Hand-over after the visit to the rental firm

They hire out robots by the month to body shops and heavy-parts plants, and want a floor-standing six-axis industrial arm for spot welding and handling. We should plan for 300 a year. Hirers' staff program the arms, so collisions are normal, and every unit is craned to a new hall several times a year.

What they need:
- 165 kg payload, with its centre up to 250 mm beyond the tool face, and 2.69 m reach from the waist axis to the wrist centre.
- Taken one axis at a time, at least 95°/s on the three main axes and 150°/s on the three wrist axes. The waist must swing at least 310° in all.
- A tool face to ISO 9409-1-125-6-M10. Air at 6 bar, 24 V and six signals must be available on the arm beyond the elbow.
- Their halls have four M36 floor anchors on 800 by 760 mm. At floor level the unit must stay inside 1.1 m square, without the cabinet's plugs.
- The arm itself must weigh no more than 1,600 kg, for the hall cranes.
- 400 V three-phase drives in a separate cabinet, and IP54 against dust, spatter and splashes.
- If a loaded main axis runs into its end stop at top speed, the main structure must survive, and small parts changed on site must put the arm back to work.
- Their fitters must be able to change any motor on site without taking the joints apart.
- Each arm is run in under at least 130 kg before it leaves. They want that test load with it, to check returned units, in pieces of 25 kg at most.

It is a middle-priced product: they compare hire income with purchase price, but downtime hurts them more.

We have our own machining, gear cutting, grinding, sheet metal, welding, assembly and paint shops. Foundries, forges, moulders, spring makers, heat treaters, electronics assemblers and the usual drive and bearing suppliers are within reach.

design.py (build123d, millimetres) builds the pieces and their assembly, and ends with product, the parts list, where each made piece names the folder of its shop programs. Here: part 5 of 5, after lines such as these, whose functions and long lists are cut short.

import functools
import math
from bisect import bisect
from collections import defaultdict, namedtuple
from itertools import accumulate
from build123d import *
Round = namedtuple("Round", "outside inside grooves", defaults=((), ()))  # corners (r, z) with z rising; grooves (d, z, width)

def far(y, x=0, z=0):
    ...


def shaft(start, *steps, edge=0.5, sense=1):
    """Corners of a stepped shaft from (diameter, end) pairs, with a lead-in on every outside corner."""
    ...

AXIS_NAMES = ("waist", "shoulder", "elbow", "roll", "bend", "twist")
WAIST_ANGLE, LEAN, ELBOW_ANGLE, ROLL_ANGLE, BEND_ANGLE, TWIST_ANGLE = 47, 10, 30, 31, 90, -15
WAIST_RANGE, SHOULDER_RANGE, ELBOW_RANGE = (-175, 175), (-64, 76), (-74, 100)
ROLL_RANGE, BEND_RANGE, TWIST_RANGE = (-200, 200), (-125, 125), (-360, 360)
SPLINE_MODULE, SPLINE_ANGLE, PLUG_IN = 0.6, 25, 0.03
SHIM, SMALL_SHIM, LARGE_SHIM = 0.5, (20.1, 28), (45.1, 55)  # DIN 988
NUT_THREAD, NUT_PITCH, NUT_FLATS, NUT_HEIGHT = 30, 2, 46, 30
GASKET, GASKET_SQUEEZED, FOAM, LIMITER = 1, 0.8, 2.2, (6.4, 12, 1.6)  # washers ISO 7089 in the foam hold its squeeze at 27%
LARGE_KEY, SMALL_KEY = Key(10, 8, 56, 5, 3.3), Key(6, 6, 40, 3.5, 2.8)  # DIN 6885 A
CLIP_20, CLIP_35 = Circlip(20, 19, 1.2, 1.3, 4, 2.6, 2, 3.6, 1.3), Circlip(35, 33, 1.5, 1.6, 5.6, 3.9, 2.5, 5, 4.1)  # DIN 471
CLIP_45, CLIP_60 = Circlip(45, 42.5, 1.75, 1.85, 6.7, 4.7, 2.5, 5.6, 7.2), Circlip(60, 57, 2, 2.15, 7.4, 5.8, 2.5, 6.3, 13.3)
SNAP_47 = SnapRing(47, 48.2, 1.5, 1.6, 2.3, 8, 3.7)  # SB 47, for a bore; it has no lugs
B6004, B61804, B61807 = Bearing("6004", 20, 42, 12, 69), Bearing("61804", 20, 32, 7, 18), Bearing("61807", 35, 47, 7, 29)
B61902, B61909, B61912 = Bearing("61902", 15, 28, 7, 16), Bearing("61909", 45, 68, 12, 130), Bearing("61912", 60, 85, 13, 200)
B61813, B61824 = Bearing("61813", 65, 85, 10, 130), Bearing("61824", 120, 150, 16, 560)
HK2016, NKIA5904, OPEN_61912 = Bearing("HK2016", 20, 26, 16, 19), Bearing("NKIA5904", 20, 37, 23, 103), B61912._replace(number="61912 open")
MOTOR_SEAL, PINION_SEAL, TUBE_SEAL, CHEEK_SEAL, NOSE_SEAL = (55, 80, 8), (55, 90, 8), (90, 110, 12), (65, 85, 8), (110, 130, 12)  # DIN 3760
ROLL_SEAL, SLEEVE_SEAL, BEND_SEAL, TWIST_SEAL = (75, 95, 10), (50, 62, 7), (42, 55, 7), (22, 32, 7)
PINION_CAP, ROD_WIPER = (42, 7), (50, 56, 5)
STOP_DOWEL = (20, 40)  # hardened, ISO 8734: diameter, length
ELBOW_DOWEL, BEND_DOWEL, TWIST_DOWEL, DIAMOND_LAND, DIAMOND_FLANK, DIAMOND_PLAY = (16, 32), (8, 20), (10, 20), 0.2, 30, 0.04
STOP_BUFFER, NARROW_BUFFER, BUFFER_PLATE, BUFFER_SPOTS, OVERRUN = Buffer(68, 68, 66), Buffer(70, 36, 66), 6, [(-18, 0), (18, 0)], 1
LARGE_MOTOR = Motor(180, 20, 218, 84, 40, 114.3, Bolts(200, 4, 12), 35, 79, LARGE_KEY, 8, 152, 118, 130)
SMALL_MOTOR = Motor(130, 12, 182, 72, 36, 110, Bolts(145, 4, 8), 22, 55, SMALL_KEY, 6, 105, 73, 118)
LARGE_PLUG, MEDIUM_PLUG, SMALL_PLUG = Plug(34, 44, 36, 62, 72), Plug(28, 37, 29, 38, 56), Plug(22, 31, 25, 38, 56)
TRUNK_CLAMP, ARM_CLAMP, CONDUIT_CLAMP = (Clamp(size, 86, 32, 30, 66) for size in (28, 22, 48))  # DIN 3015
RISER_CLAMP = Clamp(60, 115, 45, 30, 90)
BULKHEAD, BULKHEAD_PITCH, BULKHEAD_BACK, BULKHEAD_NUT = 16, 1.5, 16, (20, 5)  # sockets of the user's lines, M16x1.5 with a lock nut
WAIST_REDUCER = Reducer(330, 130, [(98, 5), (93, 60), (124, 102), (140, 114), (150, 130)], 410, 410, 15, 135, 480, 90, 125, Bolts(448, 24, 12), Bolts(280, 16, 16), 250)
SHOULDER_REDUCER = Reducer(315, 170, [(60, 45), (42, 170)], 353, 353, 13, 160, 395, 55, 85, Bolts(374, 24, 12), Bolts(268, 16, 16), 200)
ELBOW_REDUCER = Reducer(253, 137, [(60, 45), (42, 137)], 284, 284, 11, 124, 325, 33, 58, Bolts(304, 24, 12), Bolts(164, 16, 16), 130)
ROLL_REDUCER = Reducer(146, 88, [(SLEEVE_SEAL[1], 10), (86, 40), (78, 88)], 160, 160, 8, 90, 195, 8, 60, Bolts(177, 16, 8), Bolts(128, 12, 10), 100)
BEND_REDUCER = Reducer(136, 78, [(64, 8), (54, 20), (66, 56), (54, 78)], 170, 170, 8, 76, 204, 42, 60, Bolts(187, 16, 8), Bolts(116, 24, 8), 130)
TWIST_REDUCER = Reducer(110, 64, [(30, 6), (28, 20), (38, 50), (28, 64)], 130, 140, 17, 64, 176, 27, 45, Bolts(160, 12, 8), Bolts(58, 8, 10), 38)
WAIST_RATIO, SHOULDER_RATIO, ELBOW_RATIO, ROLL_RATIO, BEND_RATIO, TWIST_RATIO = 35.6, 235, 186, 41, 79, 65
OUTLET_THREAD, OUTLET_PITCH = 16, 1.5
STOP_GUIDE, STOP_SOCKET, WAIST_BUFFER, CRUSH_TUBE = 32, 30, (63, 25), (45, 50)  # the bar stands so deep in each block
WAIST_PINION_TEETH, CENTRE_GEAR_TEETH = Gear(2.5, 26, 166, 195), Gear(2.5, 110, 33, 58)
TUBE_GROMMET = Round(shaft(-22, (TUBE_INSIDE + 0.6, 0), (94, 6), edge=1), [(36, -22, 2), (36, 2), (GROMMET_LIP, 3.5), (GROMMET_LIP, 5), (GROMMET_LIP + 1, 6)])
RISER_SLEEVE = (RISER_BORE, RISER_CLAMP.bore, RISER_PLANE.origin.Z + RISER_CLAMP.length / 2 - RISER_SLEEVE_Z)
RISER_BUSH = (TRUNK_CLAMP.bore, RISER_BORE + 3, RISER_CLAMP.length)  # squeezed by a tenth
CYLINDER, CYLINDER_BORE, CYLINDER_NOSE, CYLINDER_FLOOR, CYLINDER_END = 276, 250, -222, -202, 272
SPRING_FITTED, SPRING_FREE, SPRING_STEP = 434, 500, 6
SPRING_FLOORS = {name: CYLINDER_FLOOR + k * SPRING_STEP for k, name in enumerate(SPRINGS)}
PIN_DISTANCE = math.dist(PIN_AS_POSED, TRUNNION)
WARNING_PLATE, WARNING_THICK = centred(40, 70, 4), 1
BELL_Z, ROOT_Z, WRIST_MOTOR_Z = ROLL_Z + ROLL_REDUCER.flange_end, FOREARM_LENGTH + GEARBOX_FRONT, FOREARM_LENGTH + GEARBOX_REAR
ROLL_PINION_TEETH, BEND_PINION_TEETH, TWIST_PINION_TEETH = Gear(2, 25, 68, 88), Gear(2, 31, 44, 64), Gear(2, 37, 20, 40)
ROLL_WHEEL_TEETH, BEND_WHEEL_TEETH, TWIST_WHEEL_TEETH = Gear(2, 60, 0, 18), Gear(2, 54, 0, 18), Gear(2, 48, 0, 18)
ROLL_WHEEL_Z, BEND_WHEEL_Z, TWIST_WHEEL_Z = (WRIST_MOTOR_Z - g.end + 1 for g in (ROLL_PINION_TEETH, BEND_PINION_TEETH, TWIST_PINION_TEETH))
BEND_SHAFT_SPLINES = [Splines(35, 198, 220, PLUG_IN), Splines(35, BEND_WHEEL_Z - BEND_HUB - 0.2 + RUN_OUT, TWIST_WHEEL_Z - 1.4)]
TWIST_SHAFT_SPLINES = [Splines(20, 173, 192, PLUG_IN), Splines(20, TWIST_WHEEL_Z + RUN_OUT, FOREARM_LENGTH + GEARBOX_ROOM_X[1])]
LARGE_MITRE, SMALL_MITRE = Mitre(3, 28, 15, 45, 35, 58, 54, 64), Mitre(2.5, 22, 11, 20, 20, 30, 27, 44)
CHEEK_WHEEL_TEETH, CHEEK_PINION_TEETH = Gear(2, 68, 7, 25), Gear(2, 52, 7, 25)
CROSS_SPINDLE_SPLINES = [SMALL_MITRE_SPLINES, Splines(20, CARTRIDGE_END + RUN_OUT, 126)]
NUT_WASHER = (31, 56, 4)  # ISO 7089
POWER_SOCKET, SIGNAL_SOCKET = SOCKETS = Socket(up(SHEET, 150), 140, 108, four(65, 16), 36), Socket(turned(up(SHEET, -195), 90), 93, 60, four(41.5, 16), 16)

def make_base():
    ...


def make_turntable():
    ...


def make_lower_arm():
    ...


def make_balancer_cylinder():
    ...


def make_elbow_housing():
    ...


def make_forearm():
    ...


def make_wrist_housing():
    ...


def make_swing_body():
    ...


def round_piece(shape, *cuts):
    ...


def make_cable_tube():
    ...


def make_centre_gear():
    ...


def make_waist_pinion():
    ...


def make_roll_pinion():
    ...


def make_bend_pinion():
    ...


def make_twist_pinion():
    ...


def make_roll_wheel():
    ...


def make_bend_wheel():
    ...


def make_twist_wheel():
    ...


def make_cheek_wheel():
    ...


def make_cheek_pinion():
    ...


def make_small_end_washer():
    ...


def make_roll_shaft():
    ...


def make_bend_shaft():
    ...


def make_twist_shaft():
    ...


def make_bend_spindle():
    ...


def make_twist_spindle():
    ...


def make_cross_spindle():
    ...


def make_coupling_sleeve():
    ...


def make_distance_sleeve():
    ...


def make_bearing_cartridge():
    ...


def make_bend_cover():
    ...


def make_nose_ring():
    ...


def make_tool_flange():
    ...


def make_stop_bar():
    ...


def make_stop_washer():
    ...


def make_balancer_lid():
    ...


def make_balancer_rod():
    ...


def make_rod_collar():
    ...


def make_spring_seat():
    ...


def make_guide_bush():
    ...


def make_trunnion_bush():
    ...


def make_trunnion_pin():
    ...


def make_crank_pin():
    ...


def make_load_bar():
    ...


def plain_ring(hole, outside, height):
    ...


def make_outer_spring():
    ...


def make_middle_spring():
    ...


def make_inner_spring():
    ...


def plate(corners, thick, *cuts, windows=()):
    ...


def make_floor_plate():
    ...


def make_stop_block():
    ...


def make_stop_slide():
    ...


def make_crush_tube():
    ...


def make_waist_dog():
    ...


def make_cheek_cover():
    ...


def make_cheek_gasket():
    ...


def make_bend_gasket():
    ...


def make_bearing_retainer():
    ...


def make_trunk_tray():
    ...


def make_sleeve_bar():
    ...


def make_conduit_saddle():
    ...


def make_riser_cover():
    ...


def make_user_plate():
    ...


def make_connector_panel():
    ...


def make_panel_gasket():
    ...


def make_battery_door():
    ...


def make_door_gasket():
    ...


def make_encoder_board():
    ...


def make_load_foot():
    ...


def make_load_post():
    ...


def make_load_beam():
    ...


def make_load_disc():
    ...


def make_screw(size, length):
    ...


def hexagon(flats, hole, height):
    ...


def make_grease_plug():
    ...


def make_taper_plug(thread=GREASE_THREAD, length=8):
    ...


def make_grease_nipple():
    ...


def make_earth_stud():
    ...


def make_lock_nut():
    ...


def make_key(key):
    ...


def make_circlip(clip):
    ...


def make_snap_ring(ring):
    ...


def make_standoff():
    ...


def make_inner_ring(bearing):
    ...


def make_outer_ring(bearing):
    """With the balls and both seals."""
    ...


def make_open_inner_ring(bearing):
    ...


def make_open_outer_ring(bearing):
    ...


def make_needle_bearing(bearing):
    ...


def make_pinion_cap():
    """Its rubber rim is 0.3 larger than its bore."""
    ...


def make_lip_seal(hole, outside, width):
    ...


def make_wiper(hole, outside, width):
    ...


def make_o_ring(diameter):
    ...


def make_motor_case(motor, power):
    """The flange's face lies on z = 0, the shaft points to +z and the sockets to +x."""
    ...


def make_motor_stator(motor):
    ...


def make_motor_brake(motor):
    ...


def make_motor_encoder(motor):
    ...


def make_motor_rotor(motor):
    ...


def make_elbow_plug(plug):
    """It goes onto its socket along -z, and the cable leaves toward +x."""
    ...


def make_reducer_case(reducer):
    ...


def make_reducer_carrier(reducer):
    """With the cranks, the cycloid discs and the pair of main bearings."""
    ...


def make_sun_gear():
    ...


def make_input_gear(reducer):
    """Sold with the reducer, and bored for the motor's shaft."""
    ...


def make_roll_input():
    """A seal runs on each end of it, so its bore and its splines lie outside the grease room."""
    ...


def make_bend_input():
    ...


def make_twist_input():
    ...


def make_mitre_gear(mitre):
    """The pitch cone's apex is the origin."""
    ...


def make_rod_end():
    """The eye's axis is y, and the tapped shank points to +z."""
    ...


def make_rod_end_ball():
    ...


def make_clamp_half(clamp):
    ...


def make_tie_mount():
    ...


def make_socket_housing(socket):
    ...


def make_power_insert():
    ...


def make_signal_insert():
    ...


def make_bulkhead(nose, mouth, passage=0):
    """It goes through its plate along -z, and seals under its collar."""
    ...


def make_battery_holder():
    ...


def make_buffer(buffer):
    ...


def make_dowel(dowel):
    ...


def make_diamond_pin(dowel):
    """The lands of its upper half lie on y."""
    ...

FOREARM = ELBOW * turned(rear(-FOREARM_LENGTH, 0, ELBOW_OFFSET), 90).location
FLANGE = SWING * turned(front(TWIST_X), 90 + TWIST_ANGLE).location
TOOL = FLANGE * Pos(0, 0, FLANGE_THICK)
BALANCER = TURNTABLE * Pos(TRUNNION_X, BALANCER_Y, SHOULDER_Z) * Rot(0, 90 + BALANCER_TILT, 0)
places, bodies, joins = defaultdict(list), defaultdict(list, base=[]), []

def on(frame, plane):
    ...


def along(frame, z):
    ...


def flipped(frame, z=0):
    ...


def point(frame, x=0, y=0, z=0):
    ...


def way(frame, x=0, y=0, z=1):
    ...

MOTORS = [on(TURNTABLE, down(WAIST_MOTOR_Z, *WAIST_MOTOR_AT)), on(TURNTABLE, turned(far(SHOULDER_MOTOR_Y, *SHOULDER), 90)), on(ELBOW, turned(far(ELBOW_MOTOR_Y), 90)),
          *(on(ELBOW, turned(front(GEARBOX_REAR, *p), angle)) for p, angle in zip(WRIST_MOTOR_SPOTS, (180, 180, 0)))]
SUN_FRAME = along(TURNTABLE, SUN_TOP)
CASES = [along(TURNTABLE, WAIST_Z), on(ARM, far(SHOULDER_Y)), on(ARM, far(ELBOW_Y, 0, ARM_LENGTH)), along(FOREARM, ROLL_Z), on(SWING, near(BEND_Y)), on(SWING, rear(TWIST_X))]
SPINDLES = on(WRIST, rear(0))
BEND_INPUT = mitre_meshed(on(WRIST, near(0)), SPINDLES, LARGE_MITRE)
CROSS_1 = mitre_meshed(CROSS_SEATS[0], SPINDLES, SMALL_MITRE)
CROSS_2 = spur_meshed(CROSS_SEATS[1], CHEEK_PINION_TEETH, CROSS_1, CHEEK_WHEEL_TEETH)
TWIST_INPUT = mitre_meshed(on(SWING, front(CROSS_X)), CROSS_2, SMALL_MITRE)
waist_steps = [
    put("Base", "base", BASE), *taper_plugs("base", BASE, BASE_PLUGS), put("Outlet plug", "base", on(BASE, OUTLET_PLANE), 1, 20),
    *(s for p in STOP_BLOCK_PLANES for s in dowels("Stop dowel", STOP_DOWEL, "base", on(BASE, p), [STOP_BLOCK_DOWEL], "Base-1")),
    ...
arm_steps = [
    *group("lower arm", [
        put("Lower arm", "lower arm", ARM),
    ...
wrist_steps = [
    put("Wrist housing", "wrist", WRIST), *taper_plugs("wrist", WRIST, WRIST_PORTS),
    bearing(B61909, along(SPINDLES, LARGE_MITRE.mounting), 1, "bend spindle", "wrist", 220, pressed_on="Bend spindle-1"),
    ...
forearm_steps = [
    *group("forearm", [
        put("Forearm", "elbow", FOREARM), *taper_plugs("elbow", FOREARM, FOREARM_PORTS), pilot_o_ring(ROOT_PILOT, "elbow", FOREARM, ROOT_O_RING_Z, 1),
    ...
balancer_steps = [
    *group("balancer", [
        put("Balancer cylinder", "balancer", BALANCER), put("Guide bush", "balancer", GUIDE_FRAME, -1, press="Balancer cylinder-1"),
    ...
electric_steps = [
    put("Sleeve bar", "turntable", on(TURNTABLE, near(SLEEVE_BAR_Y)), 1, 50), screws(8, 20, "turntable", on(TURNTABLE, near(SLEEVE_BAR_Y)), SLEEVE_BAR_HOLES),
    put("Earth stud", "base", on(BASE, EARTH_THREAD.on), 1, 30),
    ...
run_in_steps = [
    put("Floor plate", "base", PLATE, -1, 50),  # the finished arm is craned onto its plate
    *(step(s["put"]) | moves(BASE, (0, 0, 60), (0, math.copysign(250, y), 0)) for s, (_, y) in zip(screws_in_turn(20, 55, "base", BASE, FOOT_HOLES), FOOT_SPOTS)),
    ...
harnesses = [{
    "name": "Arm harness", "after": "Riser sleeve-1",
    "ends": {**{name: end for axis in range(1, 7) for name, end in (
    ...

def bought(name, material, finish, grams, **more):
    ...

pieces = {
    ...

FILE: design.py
    "Warning plate": bought("self-adhesive aluminium warning plate 40 x 70 x 1, printed: load off, arm propped and strapped down before a motor comes out", "aluminium 6061-T6", "#f2c200 paint", 8),
}


def hinge(name, parent, body, frame):
    return {"name": name, "type": "hinge", "on": parent, "moves": body, "at": point(frame), "axis": way(frame)}


def main_axis(name, parent, body, frame, limits, posed):
    """While it runs through its range, the controller holds the other five."""
    return hinge(name, parent, body, frame) | {"range": [v - posed for v in limits], "after": {other: 0 for other in AXIS_NAMES if other != name}}


def spins(body, parent, frame):
    return hinge(body, parent, body, frame)


def geared(follows, drive, ratio, *between, unit=False):
    return {"follows": follows, "drive": drive, "ratio": ratio, "between": between, **({"unit": True} if unit else {})}


def splined(shaft_body, hub_body, frame, splines):
    return {"between": [shaft_body, hub_body], "at": point(frame, splines.size / 2 - SPLINE_MODULE / 2, 0, (splines.start + splines.end) / 2), "axis": way(frame)}


def spur(follower, driver):
    return driver.teeth / follower.teeth


def drive(joint, size, number, rated, peak, speed, **more):
    return {"joint": joint, "by": [f"{size} motor stator-{number}", f"{size} motor rotor-{number}"], "rated": rated, "peak": peak, "speed": speed, "brake": True, **more}


if __name__ == "__main__":
    def copies(name, piece):
        return [place * piece for place in places[name]]

    assembly = Compound(children=[
        *copies("Base", make_base()),  # Base
        *copies("Turntable", make_turntable()),  # Turntable
        *copies("Lower arm", make_lower_arm()),  # Lower arm
        *copies("Balancer cylinder", make_balancer_cylinder()),  # Balancer cylinder
        *copies("Elbow housing", make_elbow_housing()),  # Elbow housing
        *copies("Forearm", make_forearm()),  # Forearm
        *copies("Wrist housing", make_wrist_housing()),  # Wrist housing
        *copies("Swing body", make_swing_body()),  # Swing body
        *copies("Floor plate", make_floor_plate()),  # Floor plate
        *copies("Connector panel", make_connector_panel()),  # Connector panel
        *copies("Battery door", make_battery_door()),  # Battery door
        *copies("Trunk tray", make_trunk_tray()),  # Trunk tray
        *copies("Bearing retainer", make_bearing_retainer()),  # Bearing retainer
        *copies("Balancer lid", make_balancer_lid()),  # Balancer lid
        *copies("Conduit saddle", make_conduit_saddle()),  # Conduit saddle
        *copies("Riser cover", make_riser_cover()),  # Riser cover
        *copies("User plate", make_user_plate()),  # User plate
        *copies("Sleeve bar", make_sleeve_bar()),  # Sleeve bar
        *copies("Trunnion pin", make_trunnion_pin()),  # Trunnion pin
        *copies("Bend cover", make_bend_cover()),  # Bend cover
        *copies("Cheek cover", make_cheek_cover()),  # Cheek cover
        *copies("Nose ring", make_nose_ring()),  # Nose ring
        *copies("Centre gear", make_centre_gear()),  # Centre gear
        *copies("Waist pinion", make_waist_pinion()),  # Waist pinion
        *copies("Roll pinion", make_roll_pinion()),  # Roll pinion
        *copies("Bend pinion", make_bend_pinion()),  # Bend pinion
        *copies("Twist pinion", make_twist_pinion()),  # Twist pinion
        *copies("Roll wheel", make_roll_wheel()),  # Roll wheel
        *copies("Bend wheel", make_bend_wheel()),  # Bend wheel
        *copies("Twist wheel", make_twist_wheel()),  # Twist wheel
        *copies("Cheek wheel", make_cheek_wheel()),  # Cheek wheel
        *copies("Cheek pinion", make_cheek_pinion()),  # Cheek pinion
        *copies("Roll shaft", make_roll_shaft()),  # Roll shaft
        *copies("Bend shaft", make_bend_shaft()),  # Bend shaft
        *copies("Twist shaft", make_twist_shaft()),  # Twist shaft
        *copies("Bend spindle", make_bend_spindle()),  # Bend spindle
        *copies("Twist spindle", make_twist_spindle()),  # Twist spindle
        *copies("Cross spindle", make_cross_spindle()),  # Cross spindle
        *copies("Coupling sleeve", make_coupling_sleeve()),  # Coupling sleeve
        *copies("Tool flange", make_tool_flange()),  # Tool flange
        *copies("Crank pin", make_crank_pin()),  # Crank pin
        *copies("Cable tube", make_cable_tube()),  # Cable tube
        *copies("Distance sleeve", make_distance_sleeve()),  # Distance sleeve
        *copies("Bearing cartridge", make_bearing_cartridge()),  # Bearing cartridge
        *copies("Spring seat", make_spring_seat()),  # Spring seat
        *copies("Stop washer", make_stop_washer()),  # Stop washer
        *copies("Small end washer", make_small_end_washer()),  # Small end washer
        *copies("Waist dog", make_waist_dog()),  # Waist dog
        *copies("Stop bar", make_stop_bar()),  # Stop bar
        *copies("Stop slide", make_stop_slide()),  # Stop slide
        *copies("Crush tube", make_crush_tube()),  # Crush tube
        *copies("Stop block", make_stop_block()),  # Stop block
        *copies("Rod collar", make_rod_collar()),  # Rod collar
        *copies("Balancer rod", make_balancer_rod()),  # Balancer rod
        *copies("Guide bush", make_guide_bush()),  # Guide bush
        *copies("Trunnion bush", make_trunnion_bush()),  # Trunnion bush
        *copies("Inner spring", make_inner_spring()),  # Inner spring
        *copies("Middle spring", make_middle_spring()),  # Middle spring
        *copies("Outer spring", make_outer_spring()),  # Outer spring
        *copies("Bend gasket", make_bend_gasket()),  # Bend gasket
        *copies("Cheek gasket", make_cheek_gasket()),  # Cheek gasket
        *copies("Panel gasket", make_panel_gasket()),  # Panel gasket
        *copies("Door gasket", make_door_gasket()),  # Door gasket
        *copies("Encoder board", make_encoder_board()),  # Encoder board
        *copies("Load foot", make_load_foot()),  # Load foot
        *copies("Load post", make_load_post()),  # Load post
        *copies("Load beam", make_load_beam()),  # Load beam
        *copies("Load bar", make_load_bar()),  # Load bar
        *copies("Load disc", make_load_disc()),  # Load disc
        *copies("Large motor case", make_motor_case(LARGE_MOTOR, LARGE_PLUG)),  # Large motor case
        *copies("Large motor stator", make_motor_stator(LARGE_MOTOR)),  # Large motor stator
        *copies("Large motor rotor", make_motor_rotor(LARGE_MOTOR)),  # Large motor rotor
        *copies("Large motor brake", make_motor_brake(LARGE_MOTOR)),  # Large motor brake
        *copies("Large motor encoder", make_motor_encoder(LARGE_MOTOR)),  # Large motor encoder
        *copies("Small motor case", make_motor_case(SMALL_MOTOR, MEDIUM_PLUG)),  # Small motor case
        *copies("Small motor stator", make_motor_stator(SMALL_MOTOR)),  # Small motor stator
        *copies("Small motor rotor", make_motor_rotor(SMALL_MOTOR)),  # Small motor rotor
        *copies("Small motor brake", make_motor_brake(SMALL_MOTOR)),  # Small motor brake
        *copies("Small motor encoder", make_motor_encoder(SMALL_MOTOR)),  # Small motor encoder
        *copies("Waist reducer case", make_reducer_case(WAIST_REDUCER)),  # Waist reducer case
        *copies("Waist reducer carrier", make_reducer_carrier(WAIST_REDUCER)),  # Waist reducer carrier
        *copies("Waist sun gear", make_sun_gear()),  # Waist sun gear
        *copies("Shoulder reducer case", make_reducer_case(SHOULDER_REDUCER)),  # Shoulder reducer case
        *copies("Shoulder reducer carrier", make_reducer_carrier(SHOULDER_REDUCER)),  # Shoulder reducer carrier
        *copies("Shoulder input gear", make_input_gear(SHOULDER_REDUCER)),  # Shoulder input gear
        *copies("Elbow reducer case", make_reducer_case(ELBOW_REDUCER)),  # Elbow reducer case
        *copies("Elbow reducer carrier", make_reducer_carrier(ELBOW_REDUCER)),  # Elbow reducer carrier
        *copies("Elbow input gear", make_input_gear(ELBOW_REDUCER)),  # Elbow input gear
        *copies("Roll reducer case", make_reducer_case(ROLL_REDUCER)),  # Roll reducer case
        *copies("Roll reducer carrier", make_reducer_carrier(ROLL_REDUCER)),  # Roll reducer carrier
        *copies("Roll input sleeve", make_roll_input()),  # Roll input sleeve
        *copies("Bend reducer case", make_reducer_case(BEND_REDUCER)),  # Bend reducer case
        *copies("Bend reducer carrier", make_reducer_carrier(BEND_REDUCER)),  # Bend reducer carrier
        *copies("Bend input shaft", make_bend_input()),  # Bend input shaft
        *copies("Twist reducer case", make_reducer_case(TWIST_REDUCER)),  # Twist reducer case
        *copies("Twist reducer carrier", make_reducer_carrier(TWIST_REDUCER)),  # Twist reducer carrier
        *copies("Twist input shaft", make_twist_input()),  # Twist input shaft
        *copies("Bearing 6004 inner ring", make_inner_ring(B6004)),  # Bearing 6004 inner ring
        *copies("Bearing 6004 outer ring", make_outer_ring(B6004)),  # Bearing 6004 outer ring
        *copies("Bearing 61804 inner ring", make_inner_ring(B61804)),  # Bearing 61804 inner ring
        *copies("Bearing 61804 outer ring", make_outer_ring(B61804)),  # Bearing 61804 outer ring
        *copies("Bearing 61807 inner ring", make_inner_ring(B61807)),  # Bearing 61807 inner ring
        *copies("Bearing 61807 outer ring", make_outer_ring(B61807)),  # Bearing 61807 outer ring
        *copies("Bearing 61902 inner ring", make_inner_ring(B61902)),  # Bearing 61902 inner ring
        *copies("Bearing 61902 outer ring", make_outer_ring(B61902)),  # Bearing 61902 outer ring
        *copies("Bearing 61909 inner ring", make_inner_ring(B61909)),  # Bearing 61909 inner ring
        *copies("Bearing 61909 outer ring", make_outer_ring(B61909)),  # Bearing 61909 outer ring
        *copies("Bearing 61912 inner ring", make_inner_ring(B61912)),  # Bearing 61912 inner ring
        *copies("Bearing 61912 outer ring", make_outer_ring(B61912)),  # Bearing 61912 outer ring
        *copies("Bearing 61813 inner ring", make_inner_ring(B61813)),  # Bearing 61813 inner ring
        *copies("Bearing 61813 outer ring", make_outer_ring(B61813)),  # Bearing 61813 outer ring
        *copies("Bearing 61824 inner ring", make_inner_ring(B61824)),  # Bearing 61824 inner ring
        *copies("Bearing 61824 outer ring", make_outer_ring(B61824)),  # Bearing 61824 outer ring
        *copies("Bearing 61912 open inner ring", make_open_inner_ring(OPEN_61912)),  # Bearing 61912 open inner ring
        *copies("Bearing 61912 open outer ring", make_open_outer_ring(OPEN_61912)),  # Bearing 61912 open outer ring
        *copies("Bearing NKIA5904 inner ring", make_inner_ring(NKIA5904)),  # Bearing NKIA5904 inner ring
        *copies("Bearing NKIA5904 outer ring", make_outer_ring(NKIA5904)),  # Bearing NKIA5904 outer ring
        *copies("Needle bearing", make_needle_bearing(HK2016)),  # Needle bearing
        *copies("Large mitre gear", make_mitre_gear(LARGE_MITRE)),  # Large mitre gear
        *copies("Small mitre gear", make_mitre_gear(SMALL_MITRE)),  # Small mitre gear
        *copies("Motor seal", make_lip_seal(*MOTOR_SEAL)),  # Motor seal
        *copies("Pinion seal", make_lip_seal(*PINION_SEAL)),  # Pinion seal
        *copies("Roll seal", make_lip_seal(*ROLL_SEAL)),  # Roll seal
        *copies("Bend seal", make_lip_seal(*BEND_SEAL)),  # Bend seal

        *copies("Sleeve seal", make_lip_seal(*SLEEVE_SEAL)),  # Sleeve seal
        *copies("Twist seal", make_lip_seal(*TWIST_SEAL)),  # Twist seal
        *copies("Rod wiper", make_wiper(*ROD_WIPER)),  # Rod wiper
        *copies("Pinion cap", make_pinion_cap()),  # Pinion cap
        *copies("Tube seal", make_lip_seal(*TUBE_SEAL)),  # Tube seal
        *copies("Cheek seal", make_lip_seal(*CHEEK_SEAL)),  # Cheek seal
        *copies("Nose seal", make_lip_seal(*NOSE_SEAL)),  # Nose seal
        *copies("O-ring 408", make_o_ring(408)),  # O-ring 408
        *copies("O-ring 250", make_o_ring(250)),  # O-ring 250
        *copies("O-ring 200", make_o_ring(200)),  # O-ring 200
        *copies("O-ring 130", make_o_ring(130)),  # O-ring 130
        *copies("O-ring 351", make_o_ring(351)),  # O-ring 351
        *copies("O-ring 282", make_o_ring(282)),  # O-ring 282
        *copies("O-ring 168", make_o_ring(168)),  # O-ring 168
        *copies("O-ring 63", make_o_ring(63)),  # O-ring 63
        *copies("O-ring 128", make_o_ring(128)),  # O-ring 128
        *copies("O-ring 138", make_o_ring(138)),  # O-ring 138
        *copies("O-ring 38", make_o_ring(38)),  # O-ring 38
        *copies("O-ring 158", make_o_ring(158)),  # O-ring 158
        *copies("O-ring 100", make_o_ring(100)),  # O-ring 100
        *copies("O-ring 118", make_o_ring(118)),  # O-ring 118
        *copies("O-ring 91", make_o_ring(91)),  # O-ring 91
        *copies("O-ring 76", make_o_ring(76)),  # O-ring 76
        *copies("O-ring 66", make_o_ring(66)),  # O-ring 66
        *copies("Key 10x56", make_key(LARGE_KEY)),  # Key 10x56
        *copies("Key 6x40", make_key(SMALL_KEY)),  # Key 6x40
        *copies("Shim 20", plain_ring(*SMALL_SHIM, SHIM)),  # Shim 20
        *copies("Shim 45", plain_ring(*LARGE_SHIM, SHIM)),  # Shim 45
        *copies("Circlip 20", make_circlip(CLIP_20)),  # Circlip 20
        *copies("Circlip 35", make_circlip(CLIP_35)),  # Circlip 35
        *copies("Circlip 45", make_circlip(CLIP_45)),  # Circlip 45
        *copies("Circlip 60", make_circlip(CLIP_60)),  # Circlip 60
        *copies("Snap ring 47", make_snap_ring(SNAP_47)),  # Snap ring 47
        *copies("Screw M6x100", make_screw(6, 100)),  # Screw M6x100
        *copies("Screw M12x40", make_screw(12, 40)),  # Screw M12x40
        *copies("Screw M16x55", make_screw(16, 55)),  # Screw M16x55
        *copies("Screw M12x60", make_screw(12, 60)),  # Screw M12x60
        *copies("Screw M12x100", make_screw(12, 100)),  # Screw M12x100
        *copies("Screw M8x25", make_screw(8, 25)),  # Screw M8x25
        *copies("Screw M16x50", make_screw(16, 50)),  # Screw M16x50
        *copies("Screw M8x75", make_screw(8, 75)),  # Screw M8x75
        *copies("Screw M5x16", make_screw(5, 16)),  # Screw M5x16
        *copies("Screw M12x50", make_screw(12, 50)),  # Screw M12x50
        *copies("Screw M8x70", make_screw(8, 70)),  # Screw M8x70
        *copies("Screw M8x35", make_screw(8, 35)),  # Screw M8x35
        *copies("Screw M6x20", make_screw(6, 20)),  # Screw M6x20
        *copies("Screw M5x12", make_screw(5, 12)),  # Screw M5x12
        *copies("Screw M8x40", make_screw(8, 40)),  # Screw M8x40
        *copies("Screw M10x25", make_screw(10, 25)),  # Screw M10x25
        *copies("Screw M8x50", make_screw(8, 50)),  # Screw M8x50
        *copies("Screw M10x35", make_screw(10, 35)),  # Screw M10x35
        *copies("Screw M12x35", make_screw(12, 35)),  # Screw M12x35
        *copies("Screw M8x20", make_screw(8, 20)),  # Screw M8x20
        *copies("Screw M8x80", make_screw(8, 80)),  # Screw M8x80
        *copies("Screw M8x110", make_screw(8, 110)),  # Screw M8x110
        *copies("Screw M6x16", make_screw(6, 16)),  # Screw M6x16
        *copies("Screw M4x8", make_screw(4, 8)),  # Screw M4x8
        *copies("Screw M3x8", make_screw(3, 8)),  # Screw M3x8
        *copies("Screw M3x6", make_screw(3, 6)),  # Screw M3x6
        *copies("Screw M20x55", make_screw(20, 55)),  # Screw M20x55
        *copies("Screw M10x30", make_screw(10, 30)),  # Screw M10x30
        *copies("Nut M30", hexagon(NUT_FLATS, NUT_THREAD, NUT_HEIGHT)),  # Nut M30
        *copies("Washer M30", plain_ring(*NUT_WASHER)),  # Washer M30
        *copies("Dowel pin", round_piece(Round(shaft(0, (10, 20))))),  # Dowel pin
        *copies("Stop dowel", make_dowel(STOP_DOWEL)),  # Stop dowel
        *copies("Elbow dowel", make_diamond_pin(ELBOW_DOWEL)),  # Elbow dowel
        *copies("Bend dowel", make_diamond_pin(BEND_DOWEL)),  # Bend dowel
        *copies("Twist dowel", make_diamond_pin(TWIST_DOWEL)),  # Twist dowel
        *copies("Washer M6", plain_ring(*LIMITER)),  # Washer M6
        *copies("Lock nut M8", make_lock_nut()),  # Lock nut M8
        *copies("Taper plug", make_taper_plug()),  # Taper plug
        *copies("Outlet plug", make_taper_plug(OUTLET_THREAD, 10)),  # Outlet plug
        *copies("Earth stud", make_earth_stud()),  # Earth stud
        *copies("Tube grommet", round_piece(TUBE_GROMMET)),  # Tube grommet
        *copies("Grease plug", make_grease_plug()),  # Grease plug
        *copies("Grease nipple", make_grease_nipple()),  # Grease nipple
        *copies("Rod end", make_rod_end()),  # Rod end
        *copies("Rod end ball", make_rod_end_ball()),  # Rod end ball
        *copies("Stop buffer", make_buffer(STOP_BUFFER)),  # Stop buffer
        *copies("Narrow buffer", make_buffer(NARROW_BUFFER)),  # Narrow buffer
        *copies("Waist buffer", plain_ring(STOP_GUIDE, *WAIST_BUFFER)),  # Waist buffer
        *copies("Trunk clamp half", make_clamp_half(TRUNK_CLAMP)),  # Trunk clamp half
        *copies("Arm clamp half", make_clamp_half(ARM_CLAMP)),  # Arm clamp half
        *copies("Conduit clamp half", make_clamp_half(CONDUIT_CLAMP)),  # Conduit clamp half
        *copies("Riser clamp half", make_clamp_half(RISER_CLAMP)),  # Riser clamp half
        *copies("Riser sleeve", plain_ring(*RISER_SLEEVE)),  # Riser sleeve
        *copies("Riser bush", plain_ring(*RISER_BUSH)),  # Riser bush
        *copies("Tie mount", make_tie_mount()),  # Tie mount
        *copies("Large elbow plug", make_elbow_plug(LARGE_PLUG)),  # Large elbow plug
        *copies("Medium elbow plug", make_elbow_plug(MEDIUM_PLUG)),  # Medium elbow plug
        *copies("Small elbow plug", make_elbow_plug(SMALL_PLUG)),  # Small elbow plug
        *copies("Power socket housing", make_socket_housing(POWER_SOCKET)),  # Power socket housing
        *copies("Power socket insert", make_power_insert()),  # Power socket insert
        *copies("Signal socket housing", make_socket_housing(SIGNAL_SOCKET)),  # Signal socket housing
        *copies("Signal socket insert", make_signal_insert()),  # Signal socket insert
        *copies("Air union", make_bulkhead(14, 8, 6)),  # Air union
        *copies("User inlet", make_bulkhead(12, 8.4)),  # User inlet
        *copies("User socket", make_bulkhead(14, 11)),  # User socket
        *copies("Bulkhead nut", hexagon(BULKHEAD_NUT[0], BULKHEAD, BULKHEAD_NUT[1])),  # Bulkhead nut
        *copies("Standoff", make_standoff()),  # Standoff
        *copies("Battery holder", make_battery_holder()),  # Battery holder
        *copies("Warning plate", plate(WARNING_PLATE, WARNING_THICK)),  # Warning plate
    ])

    product = {
        "name": "Six-axis industrial robot arm, 165 kg",
        "yearly": 300,
        "pieces": pieces,
        "bodies": bodies,
        "joins": joins,
        "joints": [
            # The ranges are the controller's, which also keeps the wrist and its load off the turntable and the floor; the buffers of axes 1 to 3 lie beyond
            main_axis("waist", "base", "turntable", CASES[0], WAIST_RANGE, -WAIST_ANGLE),
            main_axis("shoulder", "turntable", "lower arm", flipped(CASES[1]), SHOULDER_RANGE, LEAN),
            main_axis("elbow", "lower arm", "elbow", CASES[2], ELBOW_RANGE, ELBOW_ANGLE),
            main_axis("roll", "elbow", "wrist", flipped(CASES[3]), ROLL_RANGE, ROLL_ANGLE),
            main_axis("bend", "wrist", "swing", CASES[4], BEND_RANGE, BEND_ANGLE),
            main_axis("twist", "swing", "flange", FLANGE, TWIST_RANGE, TWIST_ANGLE),
            spins("centre gear", "turntable", SUN_FRAME), spins("waist rotor", "turntable", MOTORS[0]),
            spins("shoulder rotor", "lower arm", MOTORS[1]),
            spins("elbow rotor", "elbow", MOTORS[2]),
            spins("roll shaft", "elbow", along(FOREARM, ROOT_Z)), spins("roll rotor", "elbow", MOTORS[3]),
            spins("bend input", "swing", along(BEND_INPUT, 90)), spins("bend spindle", "wrist", along(SPINDLES, 110)),
            spins("bend shaft", "elbow", along(SPINDLES, BEND_WHEEL_Z)), spins("bend rotor", "elbow", MOTORS[4]),
            spins("twist input", "swing", along(TWIST_INPUT, 70)), spins("cross shaft 2", "swing", along(CROSS_2, 70)),
            spins("cheek wheel", "swing", along(CROSS_1, 110)), spins("cross shaft 1", "wrist", along(CROSS_1, 70)), spins("twist spindle", "wrist", along(SPINDLES, 110)),
            spins("twist shaft", "elbow", along(SPINDLES, TWIST_WHEEL_Z)), spins("twist rotor", "elbow", MOTORS[5]),
            hinge("balancer", "turntable", "balancer", on(BALANCER, far(0))),
            {"name": "rod", "type": "slide", "on": "balancer", "moves": "rod", "at": point(BALANCER, z=CYLINDER_FLOOR), "axis": way(BALANCER, z=-1), "range": [-7, 225]},
        ],
        "loops": [{"between": ["rod", "lower arm"], "at": point(BALANCER, z=-PIN_DISTANCE), "axis": [0, 1, 0], "type": "ball"},
                  splined("bend shaft", "bend spindle", SPINDLES, BEND_SHAFT_SPLINES[0]), splined("cross shaft 1", "cheek wheel", CROSS_1, CROSS_SPINDLE_SPLINES[1]),
                  splined("twist shaft", "twist spindle", SPINDLES, TWIST_SHAFT_SPLINES[0])],
        "springs": [{"copy": f"{name}-1", "from": ["balancer", point(BALANCER, z=floor)], "to": ["rod", point(BALANCER, z=floor + SPRING_FITTED)]} for name, floor in SPRING_FLOORS.items()],
        "couples": [
            geared("centre gear", "waist", -WAIST_RATIO, "Waist sun gear-1", "Waist reducer carrier-1", unit=True),
            geared("waist rotor", "centre gear", spur(WAIST_PINION_TEETH, CENTRE_GEAR_TEETH), "Waist pinion-1", "Centre gear-1"),
            geared("shoulder rotor", "shoulder", 1 - SHOULDER_RATIO, "Shoulder input gear-1", "Shoulder reducer carrier-1", unit=True),
            geared("elbow rotor", "elbow", ELBOW_RATIO, "Elbow input gear-1", "Elbow reducer carrier-1", unit=True),
            geared("roll shaft", "roll", -ROLL_RATIO, "Roll input sleeve-1", "Roll reducer carrier-1", unit=True),
            geared("roll rotor", "roll shaft", spur(ROLL_PINION_TEETH, ROLL_WHEEL_TEETH), "Roll pinion-1", "Roll wheel-1"),
            geared("bend input", "bend", BEND_RATIO - 1, "Bend input shaft-1", "Bend reducer carrier-1", unit=True),
            geared("bend spindle", "bend input", -BEND_RATIO / (BEND_RATIO - 1), "Large mitre gear-1", "Large mitre gear-2"),  # 1:1 as seen from the wrist housing
            geared("bend rotor", "bend shaft", spur(BEND_PINION_TEETH, BEND_WHEEL_TEETH), "Bend pinion-1", "Bend wheel-1"),
            geared("twist input", "twist", TWIST_RATIO, "Twist input shaft-1", "Twist reducer carrier-1", unit=True),
            geared("cross shaft 2", "twist input", -1, "Small mitre gear-3", "Small mitre gear-4"),
            geared("cheek wheel", "cross shaft 2", -spur(CHEEK_WHEEL_TEETH, CHEEK_PINION_TEETH), "Cheek wheel-1", "Cheek pinion-1"),
            geared("twist spindle", "cross shaft 1", -1, "Small mitre gear-1", "Small mitre gear-2"),
            geared("twist rotor", "twist shaft", spur(TWIST_PINION_TEETH, TWIST_WHEEL_TEETH), "Twist pinion-1", "Twist wheel-1"),
        ],
        # Motor torque x ratio x about 0.8, or the reducer's rating if that is less. With 165 kg at 250 beyond the flange, weight asks up to about
        # 6,200 N m of the shoulder (11,000 without the balancer), 4,700 of the elbow and 880 of roll and bend
        # The speeds are the top speeds of each axis alone. Ramps draw on the peak torque, and the controller lowers speed and ramp by load and pose to keep the mean torque under the rating
        # Motor 6 turns with the roll as well as with the bend
        "drives": [drive("waist", "Large", 1, 3900, 9800, 120), drive("shoulder", "Large", 2, 6550, 16300, 105), drive("elbow", "Large", 3, 4900, 12200, 130),
                   drive("roll", "Small", 1, 960, 2500, 175), drive("bend", "Small", 2, 1225, 3050, 170, **{"with": "roll"}), drive("twist", "Small", 3, 560, 1500, 280, **{"with": "bend"})],
        "tools": [{"on": "Tool flange-1", "at": point(TOOL), "payload_kg": 165}],  # in service the payload takes the run-in load's place
        "harnesses": harnesses,
        "order": [*waist_steps, *arm_steps, *forearm_steps, *balancer_steps, *electric_steps, *run_in_steps],
        "show": [{"move": {"waist": -40, "shoulder": 35, "elbow": -15, "roll": -ROLL_ANGLE, "bend": -30, "twist": 0}, "seconds": 1.5},
                 {"move": {"waist": 45, "shoulder": -35, "elbow": -40, "roll": 90, "bend": -130, "twist": 170}, "seconds": 1.8},
                 {"move": {"waist": 125, "shoulder": 40, "elbow": -5, "roll": -ROLL_ANGLE, "bend": -25, "twist": -90}, "seconds": 1.8},
                 {"move": {"waist": 0, "shoulder": 0, "elbow": 0, "roll": 0, "bend": 0, "twist": 0}, "seconds": 1.9}],
        "stands": False,
        "mounted": ["Floor plate-1"],
        # 1,400 kg for the arm, 195 kg for its floor plate and 20 kg for the bracket of the run-in load
        "spec": {"grams": 1615000, "volts": 400, "ip": 54, "mates": [["Tool flange-1", "PCD 125"]]},
    }
